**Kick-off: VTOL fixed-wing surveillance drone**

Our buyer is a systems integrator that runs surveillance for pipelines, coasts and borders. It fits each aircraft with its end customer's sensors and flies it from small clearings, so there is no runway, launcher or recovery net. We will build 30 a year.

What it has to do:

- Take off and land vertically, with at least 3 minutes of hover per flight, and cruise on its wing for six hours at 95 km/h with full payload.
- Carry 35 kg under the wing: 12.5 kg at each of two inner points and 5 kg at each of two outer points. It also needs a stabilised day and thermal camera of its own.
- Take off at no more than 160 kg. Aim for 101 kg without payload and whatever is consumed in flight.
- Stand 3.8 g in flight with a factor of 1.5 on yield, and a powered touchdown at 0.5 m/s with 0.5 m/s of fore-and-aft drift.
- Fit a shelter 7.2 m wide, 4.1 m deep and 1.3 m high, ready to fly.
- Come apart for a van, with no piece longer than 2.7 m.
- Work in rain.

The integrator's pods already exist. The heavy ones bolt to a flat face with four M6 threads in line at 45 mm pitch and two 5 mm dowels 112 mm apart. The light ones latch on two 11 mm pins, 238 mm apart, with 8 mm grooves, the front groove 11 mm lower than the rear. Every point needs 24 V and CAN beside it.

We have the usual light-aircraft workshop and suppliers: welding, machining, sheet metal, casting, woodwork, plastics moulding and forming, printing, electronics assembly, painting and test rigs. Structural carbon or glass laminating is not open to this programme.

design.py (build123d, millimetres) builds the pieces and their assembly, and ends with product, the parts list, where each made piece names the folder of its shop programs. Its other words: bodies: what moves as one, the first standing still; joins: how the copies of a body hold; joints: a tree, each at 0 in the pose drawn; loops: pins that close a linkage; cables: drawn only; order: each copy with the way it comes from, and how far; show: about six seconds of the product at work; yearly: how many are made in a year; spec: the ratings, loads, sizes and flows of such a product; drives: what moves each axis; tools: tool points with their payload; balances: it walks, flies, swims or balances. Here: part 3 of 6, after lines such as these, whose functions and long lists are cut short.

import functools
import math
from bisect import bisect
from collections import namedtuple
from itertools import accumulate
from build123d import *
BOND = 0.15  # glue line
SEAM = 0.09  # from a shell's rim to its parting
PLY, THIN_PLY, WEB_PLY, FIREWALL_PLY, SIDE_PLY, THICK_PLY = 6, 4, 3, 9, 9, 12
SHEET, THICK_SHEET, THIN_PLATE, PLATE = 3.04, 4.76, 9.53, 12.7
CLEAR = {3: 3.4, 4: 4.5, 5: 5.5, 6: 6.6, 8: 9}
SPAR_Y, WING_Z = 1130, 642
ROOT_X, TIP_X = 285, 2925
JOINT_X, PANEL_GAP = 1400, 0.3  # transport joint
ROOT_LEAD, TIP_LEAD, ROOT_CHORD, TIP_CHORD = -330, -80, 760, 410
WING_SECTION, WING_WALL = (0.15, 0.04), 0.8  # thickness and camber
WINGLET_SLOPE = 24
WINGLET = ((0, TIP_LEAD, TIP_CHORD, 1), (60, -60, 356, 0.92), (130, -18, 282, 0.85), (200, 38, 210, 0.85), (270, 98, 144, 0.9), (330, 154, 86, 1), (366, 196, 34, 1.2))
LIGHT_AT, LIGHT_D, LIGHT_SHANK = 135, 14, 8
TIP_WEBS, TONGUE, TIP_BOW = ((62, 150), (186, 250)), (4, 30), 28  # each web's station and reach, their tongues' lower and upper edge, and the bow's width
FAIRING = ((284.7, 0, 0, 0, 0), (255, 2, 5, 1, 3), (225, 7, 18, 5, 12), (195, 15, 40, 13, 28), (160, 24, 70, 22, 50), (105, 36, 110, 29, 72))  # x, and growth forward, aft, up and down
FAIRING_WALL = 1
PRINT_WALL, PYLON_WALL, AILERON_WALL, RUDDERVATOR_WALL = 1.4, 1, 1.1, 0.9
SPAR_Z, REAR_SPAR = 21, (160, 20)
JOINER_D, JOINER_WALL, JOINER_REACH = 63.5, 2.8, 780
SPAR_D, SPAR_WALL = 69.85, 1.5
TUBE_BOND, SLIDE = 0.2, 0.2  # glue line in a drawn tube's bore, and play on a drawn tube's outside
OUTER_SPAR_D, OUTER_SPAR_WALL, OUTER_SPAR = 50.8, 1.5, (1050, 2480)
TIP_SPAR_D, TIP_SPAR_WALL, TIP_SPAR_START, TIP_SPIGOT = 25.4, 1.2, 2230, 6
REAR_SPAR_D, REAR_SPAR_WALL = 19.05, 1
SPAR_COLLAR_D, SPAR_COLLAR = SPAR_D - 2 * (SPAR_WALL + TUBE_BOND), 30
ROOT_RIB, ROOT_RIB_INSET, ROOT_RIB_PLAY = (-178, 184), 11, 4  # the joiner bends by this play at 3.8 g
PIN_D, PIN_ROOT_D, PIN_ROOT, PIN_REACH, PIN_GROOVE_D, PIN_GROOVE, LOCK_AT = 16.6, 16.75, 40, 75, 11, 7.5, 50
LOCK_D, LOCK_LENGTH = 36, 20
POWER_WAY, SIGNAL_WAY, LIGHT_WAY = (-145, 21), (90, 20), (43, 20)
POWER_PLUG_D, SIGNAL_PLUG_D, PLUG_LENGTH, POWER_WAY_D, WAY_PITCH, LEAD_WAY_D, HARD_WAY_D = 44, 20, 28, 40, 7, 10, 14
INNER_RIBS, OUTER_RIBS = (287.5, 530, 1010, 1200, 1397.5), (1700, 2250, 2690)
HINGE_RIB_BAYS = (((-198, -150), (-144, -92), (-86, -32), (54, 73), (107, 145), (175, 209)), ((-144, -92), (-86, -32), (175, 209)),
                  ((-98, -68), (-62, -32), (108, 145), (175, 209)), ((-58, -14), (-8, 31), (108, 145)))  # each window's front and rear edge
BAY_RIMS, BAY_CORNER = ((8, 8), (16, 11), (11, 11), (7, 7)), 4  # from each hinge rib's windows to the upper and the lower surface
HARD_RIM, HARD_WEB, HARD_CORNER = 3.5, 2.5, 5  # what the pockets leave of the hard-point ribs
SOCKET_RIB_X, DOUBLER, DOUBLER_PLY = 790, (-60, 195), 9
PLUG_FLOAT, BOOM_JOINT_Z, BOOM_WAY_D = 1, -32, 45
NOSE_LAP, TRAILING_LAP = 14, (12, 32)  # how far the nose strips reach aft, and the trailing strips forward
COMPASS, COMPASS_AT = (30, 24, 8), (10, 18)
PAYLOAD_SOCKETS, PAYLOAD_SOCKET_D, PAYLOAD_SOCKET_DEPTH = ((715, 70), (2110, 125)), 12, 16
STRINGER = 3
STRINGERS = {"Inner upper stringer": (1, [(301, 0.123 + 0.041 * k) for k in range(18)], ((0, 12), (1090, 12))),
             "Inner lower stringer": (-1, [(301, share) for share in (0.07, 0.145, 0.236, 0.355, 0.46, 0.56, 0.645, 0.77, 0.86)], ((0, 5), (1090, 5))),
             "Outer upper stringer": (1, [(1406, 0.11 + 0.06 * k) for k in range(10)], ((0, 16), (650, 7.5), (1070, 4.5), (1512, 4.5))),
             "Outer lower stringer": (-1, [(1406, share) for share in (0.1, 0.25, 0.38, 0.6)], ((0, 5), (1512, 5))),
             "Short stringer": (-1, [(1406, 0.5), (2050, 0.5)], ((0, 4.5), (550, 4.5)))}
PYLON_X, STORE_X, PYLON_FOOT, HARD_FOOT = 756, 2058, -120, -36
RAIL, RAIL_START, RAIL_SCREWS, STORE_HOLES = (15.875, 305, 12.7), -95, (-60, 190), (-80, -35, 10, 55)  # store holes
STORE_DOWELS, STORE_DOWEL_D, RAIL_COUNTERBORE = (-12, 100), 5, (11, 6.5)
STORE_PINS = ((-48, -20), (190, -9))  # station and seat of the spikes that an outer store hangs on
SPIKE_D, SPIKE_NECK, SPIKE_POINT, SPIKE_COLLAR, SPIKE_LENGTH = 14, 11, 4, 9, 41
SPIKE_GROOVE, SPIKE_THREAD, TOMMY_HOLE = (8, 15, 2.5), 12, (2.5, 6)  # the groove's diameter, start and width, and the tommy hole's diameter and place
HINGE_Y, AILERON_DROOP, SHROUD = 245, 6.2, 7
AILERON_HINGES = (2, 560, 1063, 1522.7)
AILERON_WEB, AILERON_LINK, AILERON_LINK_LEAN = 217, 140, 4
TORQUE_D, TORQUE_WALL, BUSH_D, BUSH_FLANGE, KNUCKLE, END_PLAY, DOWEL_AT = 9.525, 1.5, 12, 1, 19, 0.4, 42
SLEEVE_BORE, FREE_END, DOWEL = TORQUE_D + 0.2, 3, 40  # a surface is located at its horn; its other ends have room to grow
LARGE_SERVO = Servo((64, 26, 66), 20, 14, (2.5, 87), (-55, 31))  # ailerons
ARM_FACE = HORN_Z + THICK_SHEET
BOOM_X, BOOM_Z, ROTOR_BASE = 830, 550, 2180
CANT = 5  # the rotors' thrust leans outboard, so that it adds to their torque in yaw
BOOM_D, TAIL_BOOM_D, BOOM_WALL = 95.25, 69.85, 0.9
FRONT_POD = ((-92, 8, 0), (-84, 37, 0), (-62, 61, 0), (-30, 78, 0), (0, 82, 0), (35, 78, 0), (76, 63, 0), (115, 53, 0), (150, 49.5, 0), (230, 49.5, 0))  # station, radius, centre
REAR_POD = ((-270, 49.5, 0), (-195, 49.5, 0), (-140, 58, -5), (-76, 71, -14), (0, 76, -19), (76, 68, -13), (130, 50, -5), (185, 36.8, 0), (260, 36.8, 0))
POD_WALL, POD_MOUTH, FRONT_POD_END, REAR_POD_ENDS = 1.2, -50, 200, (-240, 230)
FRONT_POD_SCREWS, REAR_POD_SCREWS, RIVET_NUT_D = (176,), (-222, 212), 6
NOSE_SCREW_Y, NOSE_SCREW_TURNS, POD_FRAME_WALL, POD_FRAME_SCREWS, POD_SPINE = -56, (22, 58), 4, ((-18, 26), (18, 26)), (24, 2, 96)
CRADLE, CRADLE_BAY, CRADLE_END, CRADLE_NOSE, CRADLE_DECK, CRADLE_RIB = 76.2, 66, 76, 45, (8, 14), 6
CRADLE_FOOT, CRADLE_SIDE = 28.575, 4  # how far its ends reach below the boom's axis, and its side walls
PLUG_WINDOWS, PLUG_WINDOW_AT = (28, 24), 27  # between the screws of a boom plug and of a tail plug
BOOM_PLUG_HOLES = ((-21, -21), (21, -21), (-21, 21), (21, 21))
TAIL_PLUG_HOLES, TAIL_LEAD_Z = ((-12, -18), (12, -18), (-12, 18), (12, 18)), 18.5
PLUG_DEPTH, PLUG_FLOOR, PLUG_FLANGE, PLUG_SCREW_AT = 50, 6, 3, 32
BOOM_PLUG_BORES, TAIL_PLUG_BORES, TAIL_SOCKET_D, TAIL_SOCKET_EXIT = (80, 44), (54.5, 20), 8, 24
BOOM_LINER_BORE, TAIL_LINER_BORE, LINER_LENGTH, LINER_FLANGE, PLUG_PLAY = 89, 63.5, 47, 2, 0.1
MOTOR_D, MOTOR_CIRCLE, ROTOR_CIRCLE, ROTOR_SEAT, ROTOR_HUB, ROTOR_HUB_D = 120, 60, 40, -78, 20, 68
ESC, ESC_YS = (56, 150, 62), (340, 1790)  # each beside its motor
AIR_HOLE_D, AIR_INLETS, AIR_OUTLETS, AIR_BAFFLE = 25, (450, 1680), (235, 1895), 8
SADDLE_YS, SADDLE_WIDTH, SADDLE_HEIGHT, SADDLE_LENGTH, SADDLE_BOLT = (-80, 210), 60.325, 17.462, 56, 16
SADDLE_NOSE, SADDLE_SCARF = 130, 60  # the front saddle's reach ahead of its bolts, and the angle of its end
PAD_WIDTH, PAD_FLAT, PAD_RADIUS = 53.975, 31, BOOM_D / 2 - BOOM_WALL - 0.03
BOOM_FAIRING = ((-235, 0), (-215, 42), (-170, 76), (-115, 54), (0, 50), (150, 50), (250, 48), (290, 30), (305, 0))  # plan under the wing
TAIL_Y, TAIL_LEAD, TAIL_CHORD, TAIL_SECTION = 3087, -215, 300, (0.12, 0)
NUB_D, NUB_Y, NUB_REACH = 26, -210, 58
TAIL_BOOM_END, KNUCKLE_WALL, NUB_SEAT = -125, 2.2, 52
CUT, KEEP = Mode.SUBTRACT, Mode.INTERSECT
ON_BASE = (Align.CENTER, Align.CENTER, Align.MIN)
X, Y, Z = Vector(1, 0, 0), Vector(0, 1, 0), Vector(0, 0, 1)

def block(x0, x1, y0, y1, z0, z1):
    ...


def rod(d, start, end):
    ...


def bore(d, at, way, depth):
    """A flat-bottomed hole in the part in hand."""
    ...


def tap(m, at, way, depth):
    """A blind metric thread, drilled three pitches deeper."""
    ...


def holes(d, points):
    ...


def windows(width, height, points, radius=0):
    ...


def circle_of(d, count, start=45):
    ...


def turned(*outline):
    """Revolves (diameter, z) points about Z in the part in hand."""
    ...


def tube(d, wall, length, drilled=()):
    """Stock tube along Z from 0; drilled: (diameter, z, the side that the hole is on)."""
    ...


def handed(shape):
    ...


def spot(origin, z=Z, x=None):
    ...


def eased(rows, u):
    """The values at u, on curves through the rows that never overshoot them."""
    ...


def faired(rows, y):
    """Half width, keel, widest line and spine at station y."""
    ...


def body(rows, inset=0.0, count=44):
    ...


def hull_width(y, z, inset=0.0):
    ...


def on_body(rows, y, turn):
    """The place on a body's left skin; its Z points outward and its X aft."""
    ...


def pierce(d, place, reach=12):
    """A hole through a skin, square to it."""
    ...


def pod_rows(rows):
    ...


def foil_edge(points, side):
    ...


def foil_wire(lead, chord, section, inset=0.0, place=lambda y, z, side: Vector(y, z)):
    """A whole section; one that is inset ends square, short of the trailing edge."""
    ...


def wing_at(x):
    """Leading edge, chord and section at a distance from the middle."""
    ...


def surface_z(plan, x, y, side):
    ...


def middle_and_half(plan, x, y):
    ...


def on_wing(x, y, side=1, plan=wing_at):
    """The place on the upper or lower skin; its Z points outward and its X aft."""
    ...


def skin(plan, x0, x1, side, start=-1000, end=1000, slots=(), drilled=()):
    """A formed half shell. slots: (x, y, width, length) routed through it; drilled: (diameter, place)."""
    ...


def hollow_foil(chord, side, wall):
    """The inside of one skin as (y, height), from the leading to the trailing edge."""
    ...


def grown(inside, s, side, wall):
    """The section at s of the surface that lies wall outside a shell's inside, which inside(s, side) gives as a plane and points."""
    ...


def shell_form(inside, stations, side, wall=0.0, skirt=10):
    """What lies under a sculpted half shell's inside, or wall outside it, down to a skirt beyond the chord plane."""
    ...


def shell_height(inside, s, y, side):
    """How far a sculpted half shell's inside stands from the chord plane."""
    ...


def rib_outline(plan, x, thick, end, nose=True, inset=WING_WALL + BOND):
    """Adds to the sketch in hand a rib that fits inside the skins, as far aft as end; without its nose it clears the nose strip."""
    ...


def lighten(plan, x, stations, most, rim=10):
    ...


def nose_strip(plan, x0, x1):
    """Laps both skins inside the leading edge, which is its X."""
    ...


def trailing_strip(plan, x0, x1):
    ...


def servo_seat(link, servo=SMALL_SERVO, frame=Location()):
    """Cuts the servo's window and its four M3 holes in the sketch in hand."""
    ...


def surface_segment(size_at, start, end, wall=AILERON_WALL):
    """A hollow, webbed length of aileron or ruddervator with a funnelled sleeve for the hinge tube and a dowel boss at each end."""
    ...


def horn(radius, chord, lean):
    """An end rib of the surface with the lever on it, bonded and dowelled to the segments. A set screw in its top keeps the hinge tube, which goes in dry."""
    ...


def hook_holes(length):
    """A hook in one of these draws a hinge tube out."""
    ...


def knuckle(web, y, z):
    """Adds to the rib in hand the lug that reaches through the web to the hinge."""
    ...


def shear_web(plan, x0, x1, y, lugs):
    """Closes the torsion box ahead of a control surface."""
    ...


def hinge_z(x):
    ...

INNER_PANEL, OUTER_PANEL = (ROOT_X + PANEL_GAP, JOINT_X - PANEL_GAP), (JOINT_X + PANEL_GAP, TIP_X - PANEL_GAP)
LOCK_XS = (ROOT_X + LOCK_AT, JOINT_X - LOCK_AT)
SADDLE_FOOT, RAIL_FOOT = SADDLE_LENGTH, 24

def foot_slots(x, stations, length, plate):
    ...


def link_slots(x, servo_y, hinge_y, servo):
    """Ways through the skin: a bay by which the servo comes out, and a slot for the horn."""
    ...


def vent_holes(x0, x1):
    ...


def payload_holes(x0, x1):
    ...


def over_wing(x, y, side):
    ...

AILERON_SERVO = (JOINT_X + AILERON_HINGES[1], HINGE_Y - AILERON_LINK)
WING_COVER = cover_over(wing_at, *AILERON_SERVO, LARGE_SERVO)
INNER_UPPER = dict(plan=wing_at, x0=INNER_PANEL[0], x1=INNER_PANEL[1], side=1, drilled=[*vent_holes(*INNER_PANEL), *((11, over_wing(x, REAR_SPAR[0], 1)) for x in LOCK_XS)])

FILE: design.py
INNER_LOWER = dict(plan=wing_at, x0=INNER_PANEL[0], x1=INNER_PANEL[1], side=-1, drilled=[(POWER_WAY_D + 10, over_wing(BOOM_X, POWER_WAY[0], -1)), *payload_holes(*INNER_PANEL)],
                   slots=foot_slots(BOOM_X, SADDLE_YS, SADDLE_FOOT, PLATE) + foot_slots(PYLON_X, RAIL_SCREWS, RAIL_FOOT, THIN_PLATE))
OUTER_UPPER = dict(plan=wing_at, x0=OUTER_PANEL[0], x1=OUTER_PANEL[1], side=1, end=HINGE_Y - SHROUD, drilled=vent_holes(*OUTER_PANEL))
OUTER_LOWER = dict(plan=wing_at, x0=OUTER_PANEL[0], x1=OUTER_PANEL[1], side=-1, end=HINGE_Y - SHROUD, slots=link_slots(*AILERON_SERVO, HINGE_Y, LARGE_SERVO),
                   drilled=[*payload_holes(*OUTER_PANEL), *((SPIKE_D + 1, over_wing(STORE_X, y, -1)) for y, _ in STORE_PINS)])


@functools.cache
def make_left_inner_upper_skin():
    return skin(**INNER_UPPER)


@functools.cache
def make_left_inner_lower_skin():
    return skin(**INNER_LOWER)


@functools.cache
def make_left_outer_upper_skin():
    return skin(**OUTER_UPPER)


@functools.cache
def make_left_outer_lower_skin():
    return skin(**OUTER_LOWER)


def make_left_servo_cover():
    return skin(**WING_COVER)


def make_right_servo_cover():
    return handed(make_left_servo_cover())


def make_right_inner_upper_skin():
    return handed(make_left_inner_upper_skin())


def make_right_inner_lower_skin():
    return handed(make_left_inner_lower_skin())


def make_right_outer_upper_skin():
    return handed(make_left_outer_upper_skin())


def make_right_outer_lower_skin():
    return handed(make_left_outer_lower_skin())


INNER_STRIP, OUTER_STRIP = (wing_at, INNER_RIBS[0] + 4, INNER_RIBS[-1] - 4), (wing_at, JOINT_X + AILERON_HINGES[0] + 4, JOINT_X + AILERON_HINGES[-1] - 4)


@functools.cache
def make_left_inner_nose_strip():
    return nose_strip(*INNER_STRIP)


@functools.cache
def make_left_outer_nose_strip():
    return nose_strip(*OUTER_STRIP)


def make_right_inner_nose_strip():
    return handed(make_left_inner_nose_strip())


def make_right_outer_nose_strip():
    return handed(make_left_outer_nose_strip())


def make_trailing_strip():
    return trailing_strip(*INNER_STRIP)


def stringer_plane(side, x, share):
    """On the glue line inside a skin, with X along the stringer and Y into the wing."""
    start, end = (Plane(on_wing(s, wing_at(s)[0] + share * wing_at(s)[1], side)).offset(-WING_WALL - BOND) for s in (x, x + 1000))
    along = end.origin - start.origin
    return Plane(start.origin, x_dir=along, z_dir=start.z_dir.cross(along))


def stringer(name):
    depths = STRINGERS[name][2]
    with BuildPart() as part:
        with BuildSketch():
            Polygon((0, 0), (depths[-1][0], 0), *depths[::-1], align=None)
        extrude(amount=STRINGER / 2, both=True)
    return part.part


def make_inner_upper_stringer():
    return stringer("Inner upper stringer")


def make_inner_lower_stringer():
    return stringer("Inner lower stringer")


def make_outer_upper_stringer():
    return stringer("Outer upper stringer")


def make_outer_lower_stringer():
    return stringer("Outer lower stringer")


def make_short_stringer():
    return stringer("Short stringer")


def stringer_notches(x, thick=THIN_PLY):
    """Cuts a notch in the rib in hand for each stringer that crosses it."""
    for side, starts, depths in STRINGERS.values():
        for plane in (stringer_plane(side, *start) for start in starts):
            along = (x - plane.origin.X) / plane.x_dir.X
            for (a, deep), (b, shallow) in zip(depths, depths[1:]):
                if a <= along < b:
                    foot = plane.from_local_coords((along, deep + (shallow - deep) * (along - a) / (b - a) + BOND))
                    with Locations(Pos(foot.Y, foot.Z) * Rot(0, 0, math.degrees(math.atan2(-plane.y_dir.Y, plane.y_dir.Z)))):
                        Rectangle(STRINGER + 2 * BOND + thick * abs(plane.x_dir.Y), 20, align=(Align.CENTER, Align.MAX), mode=CUT)


def inner_rib(x):
    lead, chord, _ = wing_at(x)
    closing = x in (INNER_RIBS[0], INNER_RIBS[-1])
    thick = THIN_PLY if closing or x == SOCKET_RIB_X else WEB_PLY
    with BuildPart() as part:
        with BuildSketch():
            rib_outline(wing_at, x, thick, lead + chord - (25 if closing else TRAILING_LAP[1] + 1), closing)
            stringer_notches(x, thick)
            holes(SPAR_D + 2 * BOND, [(0, SPAR_Z)])
            holes(REAR_SPAR_D + 2 * BOND, [REAR_SPAR])
            if x < BOOM_X:
                holes(POWER_PLUG_D + 2 * BOND, [POWER_WAY])
            holes(SIGNAL_PLUG_D + 2 * BOND if closing else 44, [SIGNAL_WAY])
            lighten(wing_at, x, (-215 if x < BOOM_X else POWER_WAY[0], -78, 215), 48, 21)
        extrude(amount=thick / 2, both=True)
    return part.part


DOUBLER_X = INNER_RIBS[0] + (THIN_PLY + DOUBLER_PLY) / 2 + 0.1


def make_root_doubler():
    """Backs the first rib between the spars, where the lock pin passes the fuselage's pitching moment to the wing."""
    with BuildPart() as part:
        with BuildSketch():
            rib_outline(wing_at, DOUBLER_X, DOUBLER_PLY, DOUBLER[1])
            windows(400, 400, [(DOUBLER[0] - 200, 0)])
            for d, point in ((SPAR_D + 2 * BOND, (0, SPAR_Z)), (REAR_SPAR_D + 2 * BOND, REAR_SPAR), (SIGNAL_PLUG_D + 10, SIGNAL_WAY)):
                holes(d, [point])
        extrude(amount=DOUBLER_PLY / 2, both=True)
    return part.part


def outer_rib_holes(x, thick, servo=False):
    stringer_notches(x, thick)
    if x < OUTER_SPAR[1]:
        holes(OUTER_SPAR_D + 2 * BOND, [(0, SPAR_Z)])
    holes(REAR_SPAR_D + 2 * BOND, [REAR_SPAR])
    holes(LEAD_WAY_D, [LIGHT_WAY])
    if x >= OUTER_RIBS[-1]:
        tongue_slots()
    if not servo:
        holes(SIGNAL_PLUG_D + 2 * BOND if x < JOINT_X + 10 else TIP_SPAR_D + 2 * BOND, [SIGNAL_WAY])


def outer_rib(number):
    x = OUTER_RIBS[number - 1]
    thick = THIN_PLY if x == OUTER_RIBS[-1] else WEB_PLY
    with BuildPart() as part:
        with BuildSketch():
            rib_outline(wing_at, x, thick, AILERON_WEB - 0.1, nose=False)
            outer_rib_holes(x, thick)
            lighten(wing_at, x, (-118, -60), 46, 19 if x < STORE_X else 13)
        extrude(amount=thick / 2, both=True)
    return part.part


def make_compass():
    with BuildPart() as part:
        Box(*COMPASS, align=ON_BASE)
        fillet(part.edges().filter_by(Axis.Z), 3)
    return part.part


def make_payload_socket():
    """Its origin is under the flange."""
    with BuildPart() as part:
        turned((0, -PAYLOAD_SOCKET_DEPTH), (PAYLOAD_SOCKET_D, -PAYLOAD_SOCKET_DEPTH), (PAYLOAD_SOCKET_D, 0), (18, 0), (18, 1.5), (16, 2.5), (0, 2.5))
    return part.part


def aileron_servo_frame():
    return Pos(HINGE_Y, hinge_z(JOINT_X + AILERON_HINGES[1])) * Rot(0, 0, AILERON_LINK_LEAN)


def rounded_shapes(outlines, radius):
    with BuildSketch(mode=Mode.PRIVATE) as sketch:
        for corners in outlines:
            Polygon(*corners, align=None)
        fillet(sketch.vertices(), radius)
    return sketch.sketch


def rib_bays(x, spans, rims):
    """Windows that follow the wing's section."""
    return rounded_shapes([[(y, round(surface_z(wing_at, x, y, side) - side * rim, 1)) for side, rim in zip((1, -1), rims) for y in span[::-side]] for span in spans], BAY_CORNER)


def hinge_rib(number):
    x = JOINT_X + AILERON_HINGES[number - 1]
    bays = rib_bays(x, HINGE_RIB_BAYS[number - 1], BAY_RIMS[number - 1])
    with BuildPart() as part:
        with BuildSketch():
            rib_outline(wing_at, x, SHEET, AILERON_WEB - 0.1, nose=number in (1, 4))
            knuckle(AILERON_WEB, HINGE_Y, hinge_z(x))
            outer_rib_holes(x, SHEET, servo=number == 2)
            add(bays, mode=CUT)
            if number == 2:
                servo_seat(AILERON_LINK, LARGE_SERVO, aileron_servo_frame())
        extrude(amount=SHEET / 2, both=True)
    return part.part


def make_inner_rib_1():
    return inner_rib(INNER_RIBS[0])


def make_inner_rib_2():
    return inner_rib(INNER_RIBS[1])


def make_inner_rib_3():
    return inner_rib(INNER_RIBS[2])


def make_inner_rib_4():
    return inner_rib(INNER_RIBS[3])


def make_inner_rib_5():
    return inner_rib(INNER_RIBS[4])


def make_socket_rib():
    return inner_rib(SOCKET_RIB_X)


def make_outer_rib_1():
    return outer_rib(1)


def make_outer_rib_2():
    return outer_rib(2)


def make_outer_rib_3():
    return outer_rib(3)


def make_hinge_rib_1():
    return hinge_rib(1)


def make_hinge_rib_2():
    return hinge_rib(2)


def make_hinge_rib_3():
    return hinge_rib(3)


def make_hinge_rib_4():
    return hinge_rib(4)


BOOM_BOLTS, HARD_THREADS = [y + side * SADDLE_BOLT for y in SADDLE_YS for side in (-1, 1)], {6: 16, 8: 20}


# Corners of the pockets
SPAR_POCKET = ((41, 0.5), (146, 0.5), (146, 36.5), (41, 54.5))
BOOM_RIB_POCKETS = (SPAR_POCKET, ((-104.5, -6), (-39, -6), (-39, 46.5), (-104.5, 12)), ((174, 0.5), (234.5, -6), (234.5, 9.5), (174, 31.5)))
PYLON_RIB_POCKETS = (SPAR_POCKET, *(((y - RAIL_FOOT / 2 + HARD_RIM, PYLON_FOOT + 26), (y + RAIL_FOOT / 2 - HARD_RIM, PYLON_FOOT + 26), (y + RAIL_FOOT / 2 - HARD_RIM, 10), (y - RAIL_FOOT / 2 + HARD_RIM, 10))
                                    for y in RAIL_SCREWS))
STORE_RIB_POCKETS = (((54, 0.5), (146, 0.5), (146, 34.5), (54, 43)),)


def hard_rib(spar_d, plate, feet, foot_length, m, bolts, pockets):
    """A fitting on both spars, with two tapped feet, pocketed to a web from one side. Feet and bolts are (station, height)."""
    ring, ((front, front_z), (rear, rear_z)), half = 0.585 * spar_d, feet, foot_length / 2
    keel, hollows = SPAR_Z - ring, rounded_shapes(pockets, HARD_CORNER)
    with BuildPart() as part:
        with BuildSketch() as sketch:
            Polygon((front - half, front_z), (front + half, front_z), (front + half, keel + 8), (-0.75 * ring, keel + 8), (-0.4 * ring, keel), (0.6 * ring, keel), (ring + 22, -3), (rear - half, -3),
                    (rear - half, rear_z), (rear + half, rear_z), (rear + half, 12), (REAR_SPAR[0] + 12, REAR_SPAR[1] + 16), (0.45 * ring, SPAR_Z + ring), (-0.45 * ring, SPAR_Z + ring),
                    (front - half, 14), align=None)
            fillet([corner for corner in sketch.vertices() if round(corner.Y, 3) not in (front_z, rear_z)], 5)
            holes(spar_d + 2 * BOND, [(0, SPAR_Z)])
            holes(REAR_SPAR_D + 2 * BOND, [REAR_SPAR])
            holes(HARD_WAY_D, [LIGHT_WAY] if spar_d < SPAR_D else [(54, 24)])
            holes(30, [SIGNAL_WAY])
            holes(24, [(128, 19)])
        extrude(amount=plate / 2, both=True)
        extrude(Pos(0, 0, HARD_WEB - plate / 2) * hollows, plate, dir=Z, mode=CUT)
        for y, z in bolts:
            tap(m, (y, z, 0), Y, HARD_THREADS[m])
    return part.part


BOOM_TAPS, PYLON_TAPS = [(y, HARD_FOOT) for y in BOOM_BOLTS], [(y, PYLON_FOOT) for y in RAIL_SCREWS]


def make_boom_rib():
    return hard_rib(SPAR_D, PLATE, [(y, HARD_FOOT) for y in SADDLE_YS], SADDLE_FOOT, 8, BOOM_TAPS, BOOM_RIB_POCKETS)


def make_pylon_rib():
    return hard_rib(SPAR_D, THIN_PLATE, PYLON_TAPS, RAIL_FOOT, 6, PYLON_TAPS, PYLON_RIB_POCKETS)


def make_store_rib():
    return hard_rib(OUTER_SPAR_D, THIN_PLATE, STORE_PINS, 16, 6, STORE_PINS, STORE_RIB_POCKETS)


SPIKE_RELIEF = (4.6, 2.5)  # diameter and width
SPIKE_OUTLINE = ((SPIKE_POINT, SPIKE_LENGTH), (SPIKE_NECK, SPIKE_LENGTH / 2), (SPIKE_NECK, SPIKE_COLLAR + 4), (SPIKE_D, SPIKE_COLLAR))


def make_store_spike():
    """A store's latch closes in its groove. Its origin is on its seat, over an M6 thread, and its point is toward Z."""
    (groove_d, groove, width), (relief_d, relief), (tommy_d, tommy) = SPIKE_GROOVE, SPIKE_RELIEF, TOMMY_HOLE
    with BuildPart() as part:
        turned(*shank(6, SPIKE_THREAD)[:-1], (6, -relief), (relief_d, -relief), (relief_d, 0), (SPIKE_D, 0), *SPIKE_OUTLINE[::-1], (0, SPIKE_LENGTH))
        add(ring(SPIKE_D, groove_d, groove, groove + width), mode=CUT)
        bore(tommy_d, (-SPIKE_D, 0, tommy), X, 2 * SPIKE_D)
    return part.part


def make_store_rail():
    """An inner wing mounting point with a flat face, four M6 threads and two dowel holes; its origin is on its top face, under the main spar."""
    width, length, height = RAIL
    with BuildPart() as part:
        add(block(-width / 2, width / 2, RAIL_START, RAIL_START + length, -height, 0))
        for d, stations in ((CLEAR[6], RAIL_SCREWS), (6, STORE_HOLES), (STORE_DOWEL_D, STORE_DOWELS)):
            for y in stations:
                bore(d, (0, y, 0), -Z, height)
        for y in RAIL_SCREWS:
            bore(RAIL_COUNTERBORE[0], (0, y, -height), Z, RAIL_COUNTERBORE[1])
    return part.part


def under_wing(x, gap):
    """The wing's section at x, gap lower, drawn out to both sides: it trims what hangs under the wing."""
    lead, chord, section = wing_at(x)
    return Solid.extrude(Face(foil_wire(lead, chord, section, place=lambda y, z, side: Vector(-150, y, z - gap))), X * 300)


def make_pylon_fairing():
    start, end = RAIL_START - 12, RAIL_START + RAIL[1] + 30
    with BuildPart() as part:
        with BuildSketch(Plane.XY.offset(PYLON_FOOT + BOND)):
            for inset, mode in ((0, Mode.ADD), (PYLON_WALL, CUT)):
                with Locations((0, (start + end) / 2)):
                    SlotOverall(end - start - 2 * inset, 32 - 2 * inset, rotation=90, mode=mode)
        extrude(amount=-PYLON_FOOT)
        with BuildSketch(Plane.XY.offset(PYLON_FOOT + BOND)):
            with Locations((0, (start + end) / 2)):
                SlotOverall(end - start, 32, rotation=90)
            windows(THIN_PLATE + 2 * BOND, RAIL_FOOT + 2 * BOND, [(0, y) for y in RAIL_SCREWS])
            holes(8, [(0, y) for y in STORE_HOLES[2:] + STORE_HOLES[:2]])
        extrude(amount=3)
        add(under_wing(PYLON_X, 0.5), mode=CUT)
    return part.part


def make_joiner():
    return tube(JOINER_D, JOINER_WALL, 2 * JOINER_REACH)


def make_cross_tube():
    return tube(REAR_SPAR_D, REAR_SPAR_WALL, 2 * (ROOT_X - PANEL_GAP))


def make_inner_spar():
    return tube(SPAR_D, SPAR_WALL, INNER_PANEL[1] - INNER_PANEL[0])


LOCK_HOLES = [(CLEAR[6], x - INNER_PANEL[0], X) for x in LOCK_XS]


def make_inner_rear_spar():
    return tube(REAR_SPAR_D, REAR_SPAR_WALL, INNER_PANEL[1] - INNER_PANEL[0], LOCK_HOLES)


def make_outer_spar():
    return tube(OUTER_SPAR_D, OUTER_SPAR_WALL, OUTER_SPAR[1] - OUTER_SPAR[0])


def make_outer_rear_spar():
    return tube(REAR_SPAR_D, REAR_SPAR_WALL, AILERON_HINGES[2] + TIP_SPIGOT)


def make_tip_spar():
    return tube(TIP_SPAR_D, TIP_SPAR_WALL, TIP_X + TIP_SPIGOT - TIP_SPAR_START)


JOINER_SEAT, OUTER_SPAR_SEAT = (JOINER_D + SLIDE, JOINER_D + 1.7), (OUTER_SPAR_D + SLIDE, OUTER_SPAR_D + 11)  # bore and mouth
COLLAR_LEAD = 6
COLLAR_WAIST = (55, 4, 22)  # diameter, start and end


def collar(inside, mouth):
    """A turned seat, bonded in the inner spar, that a tube slides into."""
    with BuildPart() as part:
        turned((inside, 0), (SPAR_COLLAR_D, 0), (SPAR_COLLAR_D, SPAR_COLLAR), (mouth, SPAR_COLLAR), (inside, SPAR_COLLAR - COLLAR_LEAD))
    return part.part


def make_joiner_collar():
    return collar(*JOINER_SEAT)


def make_spar_collar():
    with BuildPart() as part:
        add(collar(*OUTER_SPAR_SEAT))
        add(ring(SPAR_D, *COLLAR_WAIST), mode=CUT)
    return part.part


def root_rib_face(grow=0.0):
    stations = [ROOT_RIB[0] - grow + (ROOT_RIB[1] - ROOT_RIB[0] + 2 * grow) * k / 6 for k in range(7)]
    upper, lower = (Edge.make_spline([Vector(y, surface_z(wing_at, ROOT_X, y, side) - side * (ROOT_RIB_INSET - grow)) for y in stations]) for side in (1, -1))
    return Face(Wire([upper, Edge.make_line(upper @ 1, lower @ 1), lower.reversed(), Edge.make_line(lower @ 0, upper @ 0)]))


def make_root_rib():
    """Takes the wing's twist from the lock pin to the joiner, and carries the wing's sockets."""
    with BuildPart() as part:
        with BuildSketch():
            add(root_rib_face())
            for d, point in ((JOINER_D, (0, SPAR_Z)), (REAR_SPAR_D, REAR_SPAR), (POWER_PLUG_D, POWER_WAY), (SIGNAL_PLUG_D, SIGNAL_WAY)):
                holes(d + 2 * BOND, [point])
            lighten(wing_at, ROOT_X, (-78,), 56, 20)
        extrude(amount=THICK_PLY / 2, both=True)
    return part.part


def make_lock_pin():
    """A cone-nosed incidence pin. Both tubes butt on its flange, which brings its groove under the lock screw."""
    groove, length = PIN_ROOT + LOCK_AT - PIN_GROOVE / 2, PIN_ROOT + PIN_REACH
    with BuildPart() as part:
        turned((0, 0), (PIN_ROOT_D - 1, 0), (PIN_ROOT_D, 0.5), (PIN_ROOT_D, PIN_ROOT - PANEL_GAP), (REAR_SPAR_D, PIN_ROOT - PANEL_GAP), (REAR_SPAR_D, PIN_ROOT + PANEL_GAP), (PIN_D, PIN_ROOT + PANEL_GAP),
               (PIN_D, groove), (PIN_GROOVE_D, groove), (PIN_GROOVE_D, groove + PIN_GROOVE), (PIN_D, groove + PIN_GROOVE), (PIN_D, length - 12), (8, length), (0, length))
    return part.part


def make_lock_collar():
    inside = REAR_SPAR_D + 0.15
    with BuildPart() as part:
        turned((inside, 0), (LOCK_D, 0), (LOCK_D, LOCK_LENGTH - 0.5), (LOCK_D - 1, LOCK_LENGTH), (inside + 1, LOCK_LENGTH), (inside, LOCK_LENGTH - 0.5))
        bore(6, (LOCK_D / 2, 0, LOCK_LENGTH / 2), -X, LOCK_D / 2)
    return part.part


def mating_face(d, male):
    """Gives the connector in hand its keyed nose, or the well for it, in which the contacts float."""
    nose = 0.7 * d
    if male:
        turned((0, -1), (nose, -1), (nose, 8), (nose - 2, 10), (0, 10))
        add(block(0, nose / 2 + 1.2, -1, 1, -1, 8))
    else:
        bore(nose + 2 * PLUG_FLOAT, (0, 0, 0), -Z, 10 + PLUG_FLOAT)
        add(block(0, nose / 2 + 1.2 + PLUG_FLOAT / 2, -1 - PLUG_FLOAT, 1 + PLUG_FLOAT, -10 - PLUG_FLOAT, 0), mode=CUT)


def connector(d, wall, male):
    """One half of a blind-mating connector. Its origin is in the joint, and its flange sits behind a wall."""
    seat = -wall
    with BuildPart() as part:
        turned((0, -PLUG_LENGTH), (d, -PLUG_LENGTH), (d, seat - 3), (d + 8, seat - 3), (d + 8, seat), (d, seat), (d, -PANEL_GAP), (0, -PANEL_GAP))
        mating_face(d, male)
    return part.part


BOOM_PLUG_LENGTH, BOOM_SOCKET_REACH = 18, BOOM_X - SOCKET_RIB_X + 8


def make_boom_power_plug():
    """Stands in the front saddle; its origin is in the joint."""
    d, seat = POWER_PLUG_D, HARD_FOOT - BOOM_JOINT_Z
    with BuildPart() as part:
        turned((0, -BOOM_PLUG_LENGTH), (d, -BOOM_PLUG_LENGTH), (d, seat), (d + 8, seat), (d + 8, -0.5), (0, -0.5))
        mating_face(d, True)
    return part.part


def make_boom_power_socket():
    """A right-angle socket whose neck is bonded in a rib, and whose mouth looks down through the skin; its origin is in the joint."""
    d, neck, seat = POWER_PLUG_D, Z * (BOOM_JOINT_Z - POWER_WAY[1]), BOOM_X - SOCKET_RIB_X - THIN_PLY / 2
    with BuildPart() as part:
        add(rod(d + 2, (0, 0, 0), neck - Z * (d / 2 + 2)))
        add(rod(d, neck, neck - X * BOOM_SOCKET_REACH))
        add(rod(d + 8, neck - X * seat, neck - X * (seat - 3)))
        mating_face(d, False)
    return part.part


ROOT_WALL = 4.2


def make_power_plug():
    return connector(POWER_PLUG_D, ROOT_WALL + PANEL_GAP, True)


def make_power_socket():
    return connector(POWER_PLUG_D, THICK_PLY + PANEL_GAP, False)


def make_root_signal_socket():
    return connector(SIGNAL_PLUG_D, THICK_PLY + PANEL_GAP, False)


def make_signal_plug():
    return connector(SIGNAL_PLUG_D, ROOT_WALL + PANEL_GAP, True)


def make_signal_socket():
    return connector(SIGNAL_PLUG_D, ROOT_WALL + PANEL_GAP, False)


def make_vent():
    with BuildPart() as part:
        turned((0, -5), (7, -5), (7.95, -4), (7.95, 0), (22, 0), (22, 0.8), (14, 2.4), (0, 3))
    return part.part


def fairing_inside(x, side):
    """The fillet between fuselage and wing, in wing coordinates."""
    forward, aft, up, down = eased(FAIRING[::-1], min(x, FAIRING[0][0]))
    lead, chord, _ = wing_at(ROOT_X)
    points = hollow_foil(chord, side, FAIRING_WALL)
    shares = [(y - points[0][0]) / (points[-1][0] - points[0][0]) for y, _ in points]
    return (Plane((x, 0, 0), x_dir=Y, z_dir=X * side),
            [(lead + y - forward + share * (forward + aft), h + (up if side > 0 else down) * 2 * math.sqrt(share * (1 - share))) for (y, h), share in zip(points, shares)])


FAIRING_STATIONS = [FAIRING[-1][0] + (FAIRING[0][0] - FAIRING[-1][0]) * k / 8 for k in range(11)]


def fairing_form(side):
    return shell_form(fairing_inside, FAIRING_STATIONS, side)


@functools.cache
def fairing_edge(side):
    """In plan, the line along which a fairing is trimmed to lie on the fuselage."""
    def meeting(k):
        low, high = FAIRING[-1][0], ROOT_X
        while high - low > 0.01:
            x = (low + high) / 2
            y, h, _ = grown(fairing_inside, x, side, FAIRING_WALL * (side < 0))[1][k]
            low, high = (low, x) if x > hull_width(SPAR_Y + y, WING_Z + side * h, -BOND) else (x, high)
        return Vector(x, y)
    points = [meeting(k) for k in range(len(fairing_inside(ROOT_X, side)[1]))]
    if side > 0:  # the upper half's upright nose and tail are trimmed a little short, and filled with adhesive
        first, last = (Vector(x, grown(fairing_inside, x, side, FAIRING_WALL)[1][k].X) for k in (0, -1) for x in [points[k].X + 3])
        points = [first, *points[3:-2], last]
    return [points[0] + (2, -20), *points, points[-1] + (2, 20)]


def fairing(side):
    edge = fairing_edge(side)
    with BuildPart() as part:
        add(shell_form(fairing_inside, FAIRING_STATIONS, side, FAIRING_WALL))
        with BuildSketch(Plane.XY.offset(side * SEAM)):
            with BuildLine():
                Spline(*edge[1:-1])
                Polyline(*edge[-2:], (FAIRING[0][0], edge[-1].Y), (FAIRING[0][0], edge[0].Y), *edge[:2])
            make_face()
        extrude(amount=200, dir=Z * side, mode=KEEP)
        add(fairing_form(side), mode=CUT)
    return part.part


@functools.cache
def make_left_upper_fairing():
    return fairing(1)


@functools.cache
def make_left_lower_fairing():
    return fairing(-1)


def make_right_upper_fairing():
    return handed(make_left_upper_fairing())


def make_right_lower_fairing():
    return handed(make_left_lower_fairing())


def make_fairing_rib():
    """Closes the fairing's end round the root rib."""
    with BuildPart() as part:
        with BuildSketch():
            rib_outline(wing_at, ROOT_X, 0, sum(wing_at(ROOT_X)[:2]), inset=FAIRING_WALL + BOND)
            add(root_rib_face(ROOT_RIB_PLAY), mode=CUT)
            lighten(wing_at, ROOT_X, (-258, -212, 225, 272, 312), 40, 10)
        extrude(amount=THIN_PLY / 2, both=True)
    return part.part


# A wing tip is two formed skins on a rib, a bow and two webs. The webs' tongues reach through the wing's last two ribs, and carry the tip's bending into them:
# 24 N m at 3.8 g, or 18 MPa in the tongues.
WINGLET_PLANE = Plane.XY.rotated((0, -WINGLET_SLOPE, 0))
WINGLET_END, WINGLET_RISE = WINGLET[-1][0], math.tan(math.radians(WINGLET_SLOPE))
WINGLET_STATIONS = [WINGLET_END * math.sin(math.radians(7 * k)) / math.sin(math.radians(70)) for k in range(-1, 11)]
WINGLET_X = OUTER_PANEL[1] + BOND


def winglet_inside(s, side):
    """In the tip's own axes: X up its chord plane. The first section stands upright on the wing's end; camber fades out toward the point, where both halves lean back down the chord plane."""
    lead, chord, thick = eased(WINGLET, s)
    out, size = max(s, 0) / WINGLET_END, chord / TIP_CHORD
    own, other = (hollow_foil(TIP_CHORD, way, WING_WALL) for way in (side, -side))
    lean = math.radians(side * WINGLET_SLOPE * (1 - out) - WINGLET_SLOPE * out)
    return (Plane((s, 0, 0), x_dir=Y, z_dir=(side * math.cos(lean), 0, -math.sin(lean))),
            [(lead + y * size, (h + (g - h) * out * (2 - out) / 2) * size * thick) for (y, h), (_, g) in zip(own, other)])


def winglet_form(side):
    return shell_form(winglet_inside, [*WINGLET_STATIONS[:-1], WINGLET_END - WING_WALL], side)


def light_place():
    """On the leading edge, in the tip's own axes; its Z points outward."""
    here, beyond = (Vector(s, grown(winglet_inside, s, 1, WING_WALL)[1][0].X) for s in (LIGHT_AT, LIGHT_AT + 1))
    return spot(here, (beyond - here).cross(Z), Z)


def winglet_skin(side):
    with BuildPart() as part:
        add(shell_form(winglet_inside, WINGLET_STATIONS, side, WING_WALL))
        add(block(-50, WINGLET_END + 20, -200, 500, side * SEAM, side * 100), mode=KEEP)
        add(winglet_form(side), mode=CUT)
        split(bisect_by=winglet_inside(0, 1)[0])
        pierce(LIGHT_SHANK + 0.2, light_place(), 6)
    return part.part


@functools.cache
def make_left_upper_tip_skin():
    return winglet_skin(1)


@functools.cache
def make_left_lower_tip_skin():
    return winglet_skin(-1)


def make_right_upper_tip_skin():
    return handed(make_left_upper_tip_skin())


def make_right_lower_tip_skin():
    return handed(make_left_lower_tip_skin())


def tongue_slots():
    windows(PLY + 2 * BOND, TONGUE[1] - TONGUE[0] + 2 * BOND, [(y, sum(TONGUE) / 2) for y, _ in TIP_WEBS])


TIP_RIB_FACE = THIN_PLY - 0.4  # from the wing's end
BOW_LIFT = 0.2  # over the chord plane, so that the bow lies midway between the cambered skins

def make_tip_rib():
    """Sits on the tip spar's end and is bonded to the wing's end rib; the tip's skins are bonded round it."""
    def outline(x):
        s = x / math.cos(math.radians(WINGLET_SLOPE))
        upper, lower = ([Vector(p.X, side * p.Y + x * WINGLET_RISE) for p in grown(winglet_inside, s, side, -BOND)[1][:-2]] for side in (1, -1))
        return Face(Wire([foil_edge(upper, 1), Edge.make_line(upper[-1], lower[-1]), foil_edge([upper[0], *lower[1:]], 1).reversed()]))
    with BuildPart() as part:
        with BuildSketch():
            add(outline(0))
            add(outline(TIP_RIB_FACE), mode=KEEP)
            tongue_slots()
            for d, point in ((TIP_SPAR_D + 2 * BOND, SIGNAL_WAY), (LEAD_WAY_D + 4, LIGHT_WAY)):
                holes(d, [point])
            lighten(wing_at, TIP_X, (-38, 5, 132), 32, 11)
        extrude(amount=THIN_PLY / 2, both=True)
    return part.part


def tip_web(y, reach):
    """As (x, height) from the wing's end."""
    def edge(side):
        for k in range(9):
            s = 8 + (reach - 8) * k / 8
            plane = winglet_inside(s, side)[0]
            height = min(shell_height(winglet_inside, s, y + way * PLY / 2, side) for way in (-1, 1)) - (BOND if side > 0 else 1.6 * BOND)
            point = WINGLET_PLANE.from_local_coords(plane.from_local_coords((y, height)))
            yield Vector(point.X, point.Z)
    (upper, lower), heel = (list(edge(side)) for side in (1, -1)), OUTER_RIBS[-1] - TIP_X - 8
    shoulder = TIP_RIB_FACE + 0.1
    with BuildPart() as part:
        with BuildSketch():
            with BuildLine():
                Spline(*upper)
                Line(upper[-1], lower[-1])
                Spline(*lower)
                Polyline(lower[0], (shoulder, lower[0].Y), (shoulder, TONGUE[0]), (heel + 2, TONGUE[0]), (heel, TONGUE[0] + 2), (heel, TONGUE[1] - 2), (heel + 2, TONGUE[1]),
                         (shoulder, TONGUE[1]), (shoulder, upper[0].Y - 2), upper[0])
            make_face()
        extrude(amount=PLY / 2, both=True)
    return part.part


def make_front_tip_web():
    return tip_web(*TIP_WEBS[0])


def make_rear_tip_web():
    return tip_web(*TIP_WEBS[1])


def make_tip_bow():
    """Lies in the tip's chord plane, and backs the skins' seam along the leading edge, round the point and along the trailing edge."""
    forms = {side: winglet_form(side) for side in (1, -1)}

    def ends(s):
        """Where the skins close in on the bow's edges."""
        spans = [sorted(point.Y for point, _ in form.find_intersection_points(Axis((s, 0, BOW_LIFT + side * (WEB_PLY / 2 + BOND)), Y))) for side, form in forms.items()]
        return Vector(s, max(span[0] for span in spans) + BOND), Vector(s, min(span[-1] for span in spans))
    front, rear = zip(*(ends(s) for s in range(6, 350, 20)))
    with BuildPart() as part:
        with BuildSketch():
            with BuildLine():
                Spline(*front)
                Line(front[-1], rear[-1])
                Spline(*rear)
                Polyline(rear[0], *(p - Y * TIP_BOW for p in rear[:-2:3]), *(p + Y * TIP_BOW for p in front[-3::-3]), front[0])
            make_face()
            with Locations(Pos(light_place().position)):
                SlotOverall(4 * LIGHT_SHANK + 2, LIGHT_SHANK + 0.1, rotation=X.get_signed_angle(Plane(light_place()).z_dir, Z), mode=CUT)
        extrude(amount=WEB_PLY / 2, both=True)
    return part.part


def make_navigation_light():
    """Its origin is under the lens."""
    with BuildPart() as part:
        Sphere(LIGHT_D / 2, arc_size1=0, align=ON_BASE)
        add(rod(LIGHT_SHANK, (0, 0, 0), (0, 0, -LIGHT_SHANK)))
    return part.part


def aileron_at(s):
    """Nose radius and chord, s along the hinge."""
    lead, chord, _ = wing_at(JOINT_X + s)
    return middle_and_half(wing_at, JOINT_X + s, HINGE_Y)[1] - 1, lead + chord - HINGE_Y


BUSH_SIDE = SHEET / 2 + BUSH_FLANGE + END_PLAY
AILERON_SEGMENTS = ((AILERON_HINGES[0] + BUSH_SIDE + FREE_END, AILERON_HINGES[1] - SHEET / 2 - END_PLAY),
                    (AILERON_HINGES[1] + ARM_FACE + 0.1, AILERON_HINGES[2] - SHEET / 2 - END_PLAY - FREE_END),
                    (AILERON_HINGES[2] + BUSH_SIDE + FREE_END, AILERON_HINGES[3] - BUSH_SIDE - FREE_END))  # three lengths


def make_inner_aileron():
    return surface_segment(aileron_at, *AILERON_SEGMENTS[0])


def make_middle_aileron():
    return surface_segment(aileron_at, *AILERON_SEGMENTS[1])


def make_outer_aileron():
    return surface_segment(aileron_at, *AILERON_SEGMENTS[2])


def make_aileron_horn():
    return horn(*aileron_at(AILERON_SEGMENTS[1][0]), AILERON_DROOP + AILERON_LINK_LEAN)


AILERON_TUBE = AILERON_HINGES[3] - AILERON_HINGES[0] + SHEET


def make_aileron_tube():
    return tube(TORQUE_D, TORQUE_WALL, AILERON_TUBE, hook_holes(AILERON_TUBE))


def make_aileron_web():
    first, *middle, last = (JOINT_X + s for s in AILERON_HINGES)
    return shear_web(wing_at, first + 2, last - 2, AILERON_WEB, [(x, hinge_z(x)) for x in middle])


# ---------------------------------------------------------------- booms and lift rotors

BOOM_START = CRADLE_END + PLUG_FLANGE + LINER_FLANGE
BOOM_LENGTH = ROTOR_BASE - 2 * BOOM_START
TAIL_BOOM_LENGTH = TAIL_Y + TAIL_BOOM_END - ROTOR_BASE - BOOM_START
LINER_SCREW_AT = CRADLE_END + PLUG_SCREW_AT - BOOM_START
ROUND_ABOUT = (X, Y, -X, -Y)
BETWEEN_SCREWS = [side.rotate(Axis.Z, 45) for side in ROUND_ABOUT]
# The tubes' X points up and their Y to the left. The saddles' holes stand upright; all others lean with the rotors.
SADDLE_HOLES = (*((CLEAR[8], SPAR_Y + y, X) for y in BOOM_BOLTS), *((15, SPAR_Y + y, -X) for y in BOOM_BOLTS), (BOOM_WAY_D, SPAR_Y + POWER_WAY[0], X))
CANTED_HOLES = (*((CLEAR[6], y + s * SADDLE_BOLT, -X) for y in ESC_YS for s in (-1, 1)),
                *((CLEAR[4], y, side) for y in (CRADLE_END + PLUG_SCREW_AT, ROTOR_BASE - CRADLE_END - PLUG_SCREW_AT) for side in ROUND_ABOUT),
                *((AIR_HOLE_D, y, side) for y in (*AIR_INLETS, *AIR_OUTLETS) for side in (Y, -Y)),
                *((RIVET_NUT_D, y, side) for y in (*FRONT_POD_SCREWS, ROTOR_BASE + REAR_POD_SCREWS[0]) for side in (Y, -Y)))
TAIL_BOOM_HOLES = [*((CLEAR[4], LINER_SCREW_AT, side) for side in ROUND_ABOUT),
                   *((d, y - BOOM_START, side) for d, y in ((RIVET_NUT_D, REAR_POD_SCREWS[1]), (CLEAR[6], TAIL_Y + NUB_Y - ROTOR_BASE)) for side in (Y, -Y))]


def boom_holes(hand):
    return [(d, y - BOOM_START, side.rotate(Axis.Z, turn)) for drilled, turn in ((SADDLE_HOLES, 0), (CANTED_HOLES, hand * CANT)) for d, y, side in drilled]


def make_left_boom():
    return tube(BOOM_D, BOOM_WALL, BOOM_LENGTH, boom_holes(1))


def make_right_boom():
    return tube(BOOM_D, BOOM_WALL, BOOM_LENGTH, boom_holes(-1))


def make_tail_boom():
    return tube(TAIL_BOOM_D, BOOM_WALL, TAIL_BOOM_LENGTH, TAIL_BOOM_HOLES)


SADDLE_TOP = WING_Z + HARD_FOOT - BOOM_Z


SADDLE_WAY = POWER_WAY[0] - SADDLE_YS[0]


def saddle(front):
    """Its origin is on the boom's axis, which is its Z; its Y points up. The front one reaches forward to double the tube round the plug's hole."""
    scarf = SADDLE_HEIGHT * math.tan(math.radians(SADDLE_SCARF))
    with BuildPart() as part:
        with BuildSketch(Plane.XY.offset(SADDLE_LENGTH / 2)):
            with Locations((0, SADDLE_TOP)):
                Rectangle(SADDLE_WIDTH, SADDLE_HEIGHT, align=(Align.CENTER, Align.MAX))
            Circle(BOOM_D / 2 + 0.02, mode=CUT)
        extrude(amount=-SADDLE_LENGTH / 2 - (SADDLE_NOSE if front else SADDLE_LENGTH / 2))
        for z in (-SADDLE_BOLT, SADDLE_BOLT):
            bore(CLEAR[8], (0, SADDLE_TOP, z), -Y, 20)
        if front:
            bore(BOOM_WAY_D, (0, SADDLE_TOP, SADDLE_WAY), -Y, 20)
            split(bisect_by=Plane((0, SADDLE_TOP, scarf - SADDLE_NOSE), z_dir=(0, -scarf, SADDLE_HEIGHT)))
    return part.part


def make_saddle():
    return saddle(False)


def make_front_saddle():
    return saddle(True)


def make_tube_pad():
    """Lies inside the boom, under the saddle bolts' heads or under a speed controller."""
    with BuildPart() as part:
        with BuildSketch():
            Circle(PAD_RADIUS)
            with Locations((0, PAD_FLAT)):
                Rectangle(PAD_WIDTH, 30, align=(Align.CENTER, Align.MIN), mode=KEEP)
        extrude(amount=SADDLE_LENGTH / 2, both=True)
        for z in (-SADDLE_BOLT, SADDLE_BOLT):
            bore(CLEAR[8], (0, PAD_FLAT, z), Y, 20)
    return part.part


def make_boom_fairing():
    steps = [0, *accumulate(math.dist(a, b) for a, b in zip(BOOM_FAIRING, BOOM_FAIRING[1:]))]

    def form(inset):
        def outline(z, narrow):
            side = [Vector(max(half * narrow - inset, 0), y + inset * (k == 0) - inset * (k == len(BOOM_FAIRING) - 1), z) for k, (y, half) in enumerate(BOOM_FAIRING)]
            return Wire([Edge.make_spline([Vector(s * p.X, p.Y, p.Z) for p in side], [X * s * narrow, X * -s * narrow], parameters=steps, scale=False) for s in (1, -1)])
        return Solid.make_loft([outline(BOOM_Z - WING_Z + 14, 0.72), outline(-42, 0.82), outline(-4, 1.12)])
    with BuildPart() as part:
        add(form(0))
        add(form(PRINT_WALL + 0.3), mode=CUT)
        add(under_wing(BOOM_X, 0.9), mode=CUT)
        add(rod(BOOM_D + 2 * BOND, (0, -400, BOOM_Z - WING_Z), (0, 400, BOOM_Z - WING_Z)), mode=CUT)
        add(block(-100, 100, -400, 400, -100, BOOM_Z - WING_Z + 22), mode=CUT)
    return part.part


def liner_outline(tube_d):
    """(diameter, z) up the outside of a liner, from its flange; z counts from the tube's end."""
    seat = tube_d - 2 * (BOOM_WALL + TUBE_BOND)
    return [(tube_d - 0.75, -LINER_FLANGE), (tube_d - 0.75, 0), (seat, 0), (seat, LINER_LENGTH - 1), (seat - 1, LINER_LENGTH)]


def liner(tube_d, inside):
    """Bonded in a boom's end, it gives the plug a turned bore and the screws more wall."""
    with BuildPart() as part:
        turned((inside, 1 - LINER_FLANGE), (inside + 1, -LINER_FLANGE), *liner_outline(tube_d), (inside, LINER_LENGTH))
        for side in ROUND_ABOUT:
            bore(CLEAR[4], side * tube_d / 2 + Z * LINER_SCREW_AT, -side, 10)
    return part.part


def make_boom_liner():
    return liner(BOOM_D, BOOM_LINER_BORE)


def make_tail_liner():
    return liner(TAIL_BOOM_D, TAIL_LINER_BORE)


def plug_outline(tube_d, liner_bore):
    """(diameter, z) up the outside of a boom plug."""
    spigot = liner_bore - PLUG_PLAY
    return [(tube_d - 0.75, 0), (tube_d - 0.75, PLUG_FLANGE), (spigot, PLUG_FLANGE), (spigot, PLUG_DEPTH - 1), (spigot - 1.2, PLUG_DEPTH)]


BOOM_PLUG = (BOOM_D, BOOM_LINER_BORE, BOOM_PLUG_BORES, [(CLEAR[6], *point) for point in BOOM_PLUG_HOLES], PLUG_WINDOWS[0])
TAIL_PLUG = (TAIL_BOOM_D, TAIL_LINER_BORE, TAIL_PLUG_BORES, [*((CLEAR[6], *point) for point in TAIL_PLUG_HOLES), (TAIL_SOCKET_D + 0.2, 0, TAIL_LEAD_Z)], PLUG_WINDOWS[1])


def plug(tube_d, liner_bore, bores, drilled, window):
    wide, narrow = bores
    with BuildPart() as part:
        turned((narrow, 0), *plug_outline(tube_d, liner_bore), (wide, PLUG_DEPTH), (wide, PLUG_FLOOR), (narrow, PLUG_FLOOR))
        for d, x, y in drilled:
            bore(d, (x, y, 0), Z, PLUG_FLOOR)
        for side in ROUND_ABOUT:
            bore(4, side * tube_d / 2 + Z * PLUG_SCREW_AT, -side, 10)
        for side in BETWEEN_SCREWS:
            bore(window, Z * PLUG_WINDOW_AT, side, tube_d / 2)
    return part.part


def make_boom_plug():
    return plug(*BOOM_PLUG)


def make_tail_plug():
    return plug(*TAIL_PLUG)


def make_tail_socket():
    """An M8 circular socket whose moulded lead exit reaches through the cradle's end; its origin is under the flange."""
    with BuildPart() as part:
        turned((0, -TAIL_SOCKET_EXIT), (6, -TAIL_SOCKET_EXIT), (6, 0.5 - PLUG_FLOOR), (TAIL_SOCKET_D, 0.5 - PLUG_FLOOR), (TAIL_SOCKET_D, 0), (11, 0), (11, 3), (TAIL_SOCKET_D, 3), (TAIL_SOCKET_D, 11), (0, 11))
    return part.part


def make_tail_lead_plug():
    with BuildPart() as part:
        turned((TAIL_SOCKET_D, 4), (11, 4), (11, 14), (9, 15), (9, 32), (6, 40), (0, 40), (0, 11), (TAIL_SOCKET_D, 11))
    return part.part


PHASE_WAY, PHASE_WAY_D = -6.5, 28
PHASE_Z, SENSOR_LEAD = -3, (4.2, 1.5)  # where the leads enter a motor's terminal block, clear of its bell


def cradle_pocket(start):
    """Centre, width and length of the pocket over the motor."""
    front = -CRADLE_BAY if start == -CRADLE_END else start + CRADLE_RIB
    return (0, (front + CRADLE_BAY) / 2), CRADLE - 2 * CRADLE_SIDE, CRADLE_BAY - front


def cradle(start):
    """A bridge over the motor, with the main boom's plug on its +Y end."""
    half, rear = CRADLE / 2, start == -CRADLE_END
    centre, width, length = cradle_pocket(start)
    with BuildPart() as part:
        add(block(-half, half, start, CRADLE_END, -CRADLE_FOOT, half))
        add(block(-half, half, -CRADLE_BAY, CRADLE_BAY, -half, CRADLE_DECK[0]), mode=CUT)
        with BuildSketch(Plane.XY.offset(CRADLE_DECK[1])):
            with Locations(centre):
                RectangleRounded(width, length, 7)
        extrude(amount=half, mode=CUT)
        for x, y in circle_of(MOTOR_CIRCLE, 4):
            bore(CLEAR[6], (x, y, 0), Z, 20)
        bore(24, (0, 0, 0), Z, 20)
        for way, points in ((-Y, BOOM_PLUG_HOLES), (Y, TAIL_PLUG_HOLES * rear)):
            for x, z in points:
                bore(6, Vector(x, 0, z) - way * CRADLE_END, way, 14)
        bore(PHASE_WAY_D, (0, CRADLE_END, PHASE_WAY), -Y, 14)
        if rear:
            bore(CLEAR[6], (0, CRADLE_END, TAIL_LEAD_Z), -Y, 2 * CRADLE_END)
        else:
            for x, z in POD_FRAME_SCREWS:
                bore(4, (x, start, z), Y, CRADLE_RIB + 2)
    return part.part


def make_front_cradle():
    return cradle(-CRADLE_NOSE)


def make_rear_cradle():
    return cradle(-CRADLE_END)


def pod_screws(rows, stations):
    return [spot((faired(pod_rows(rows), y)[0], y, 0), X) for y in stations]


NOSE_SCREWS = [on_body(pod_rows(FRONT_POD), NOSE_SCREW_Y, math.radians(turn)) for turn in NOSE_SCREW_TURNS]
FRONT_POD_HOLES, REAR_POD_HOLES = pod_screws(FRONT_POD, FRONT_POD_SCREWS) + NOSE_SCREWS, pod_screws(REAR_POD, REAR_POD_SCREWS)


def pod_half(rows, start, end, screws):
    with BuildPart() as part:
        add(body(pod_rows(rows)))
        add(block(SEAM, 100, start, end, POD_MOUTH, 100), mode=KEEP)
        add(body(pod_rows(rows), POD_WALL), mode=CUT)
        for place in screws:
            pierce(CLEAR[4], place, 4)
    return part.part
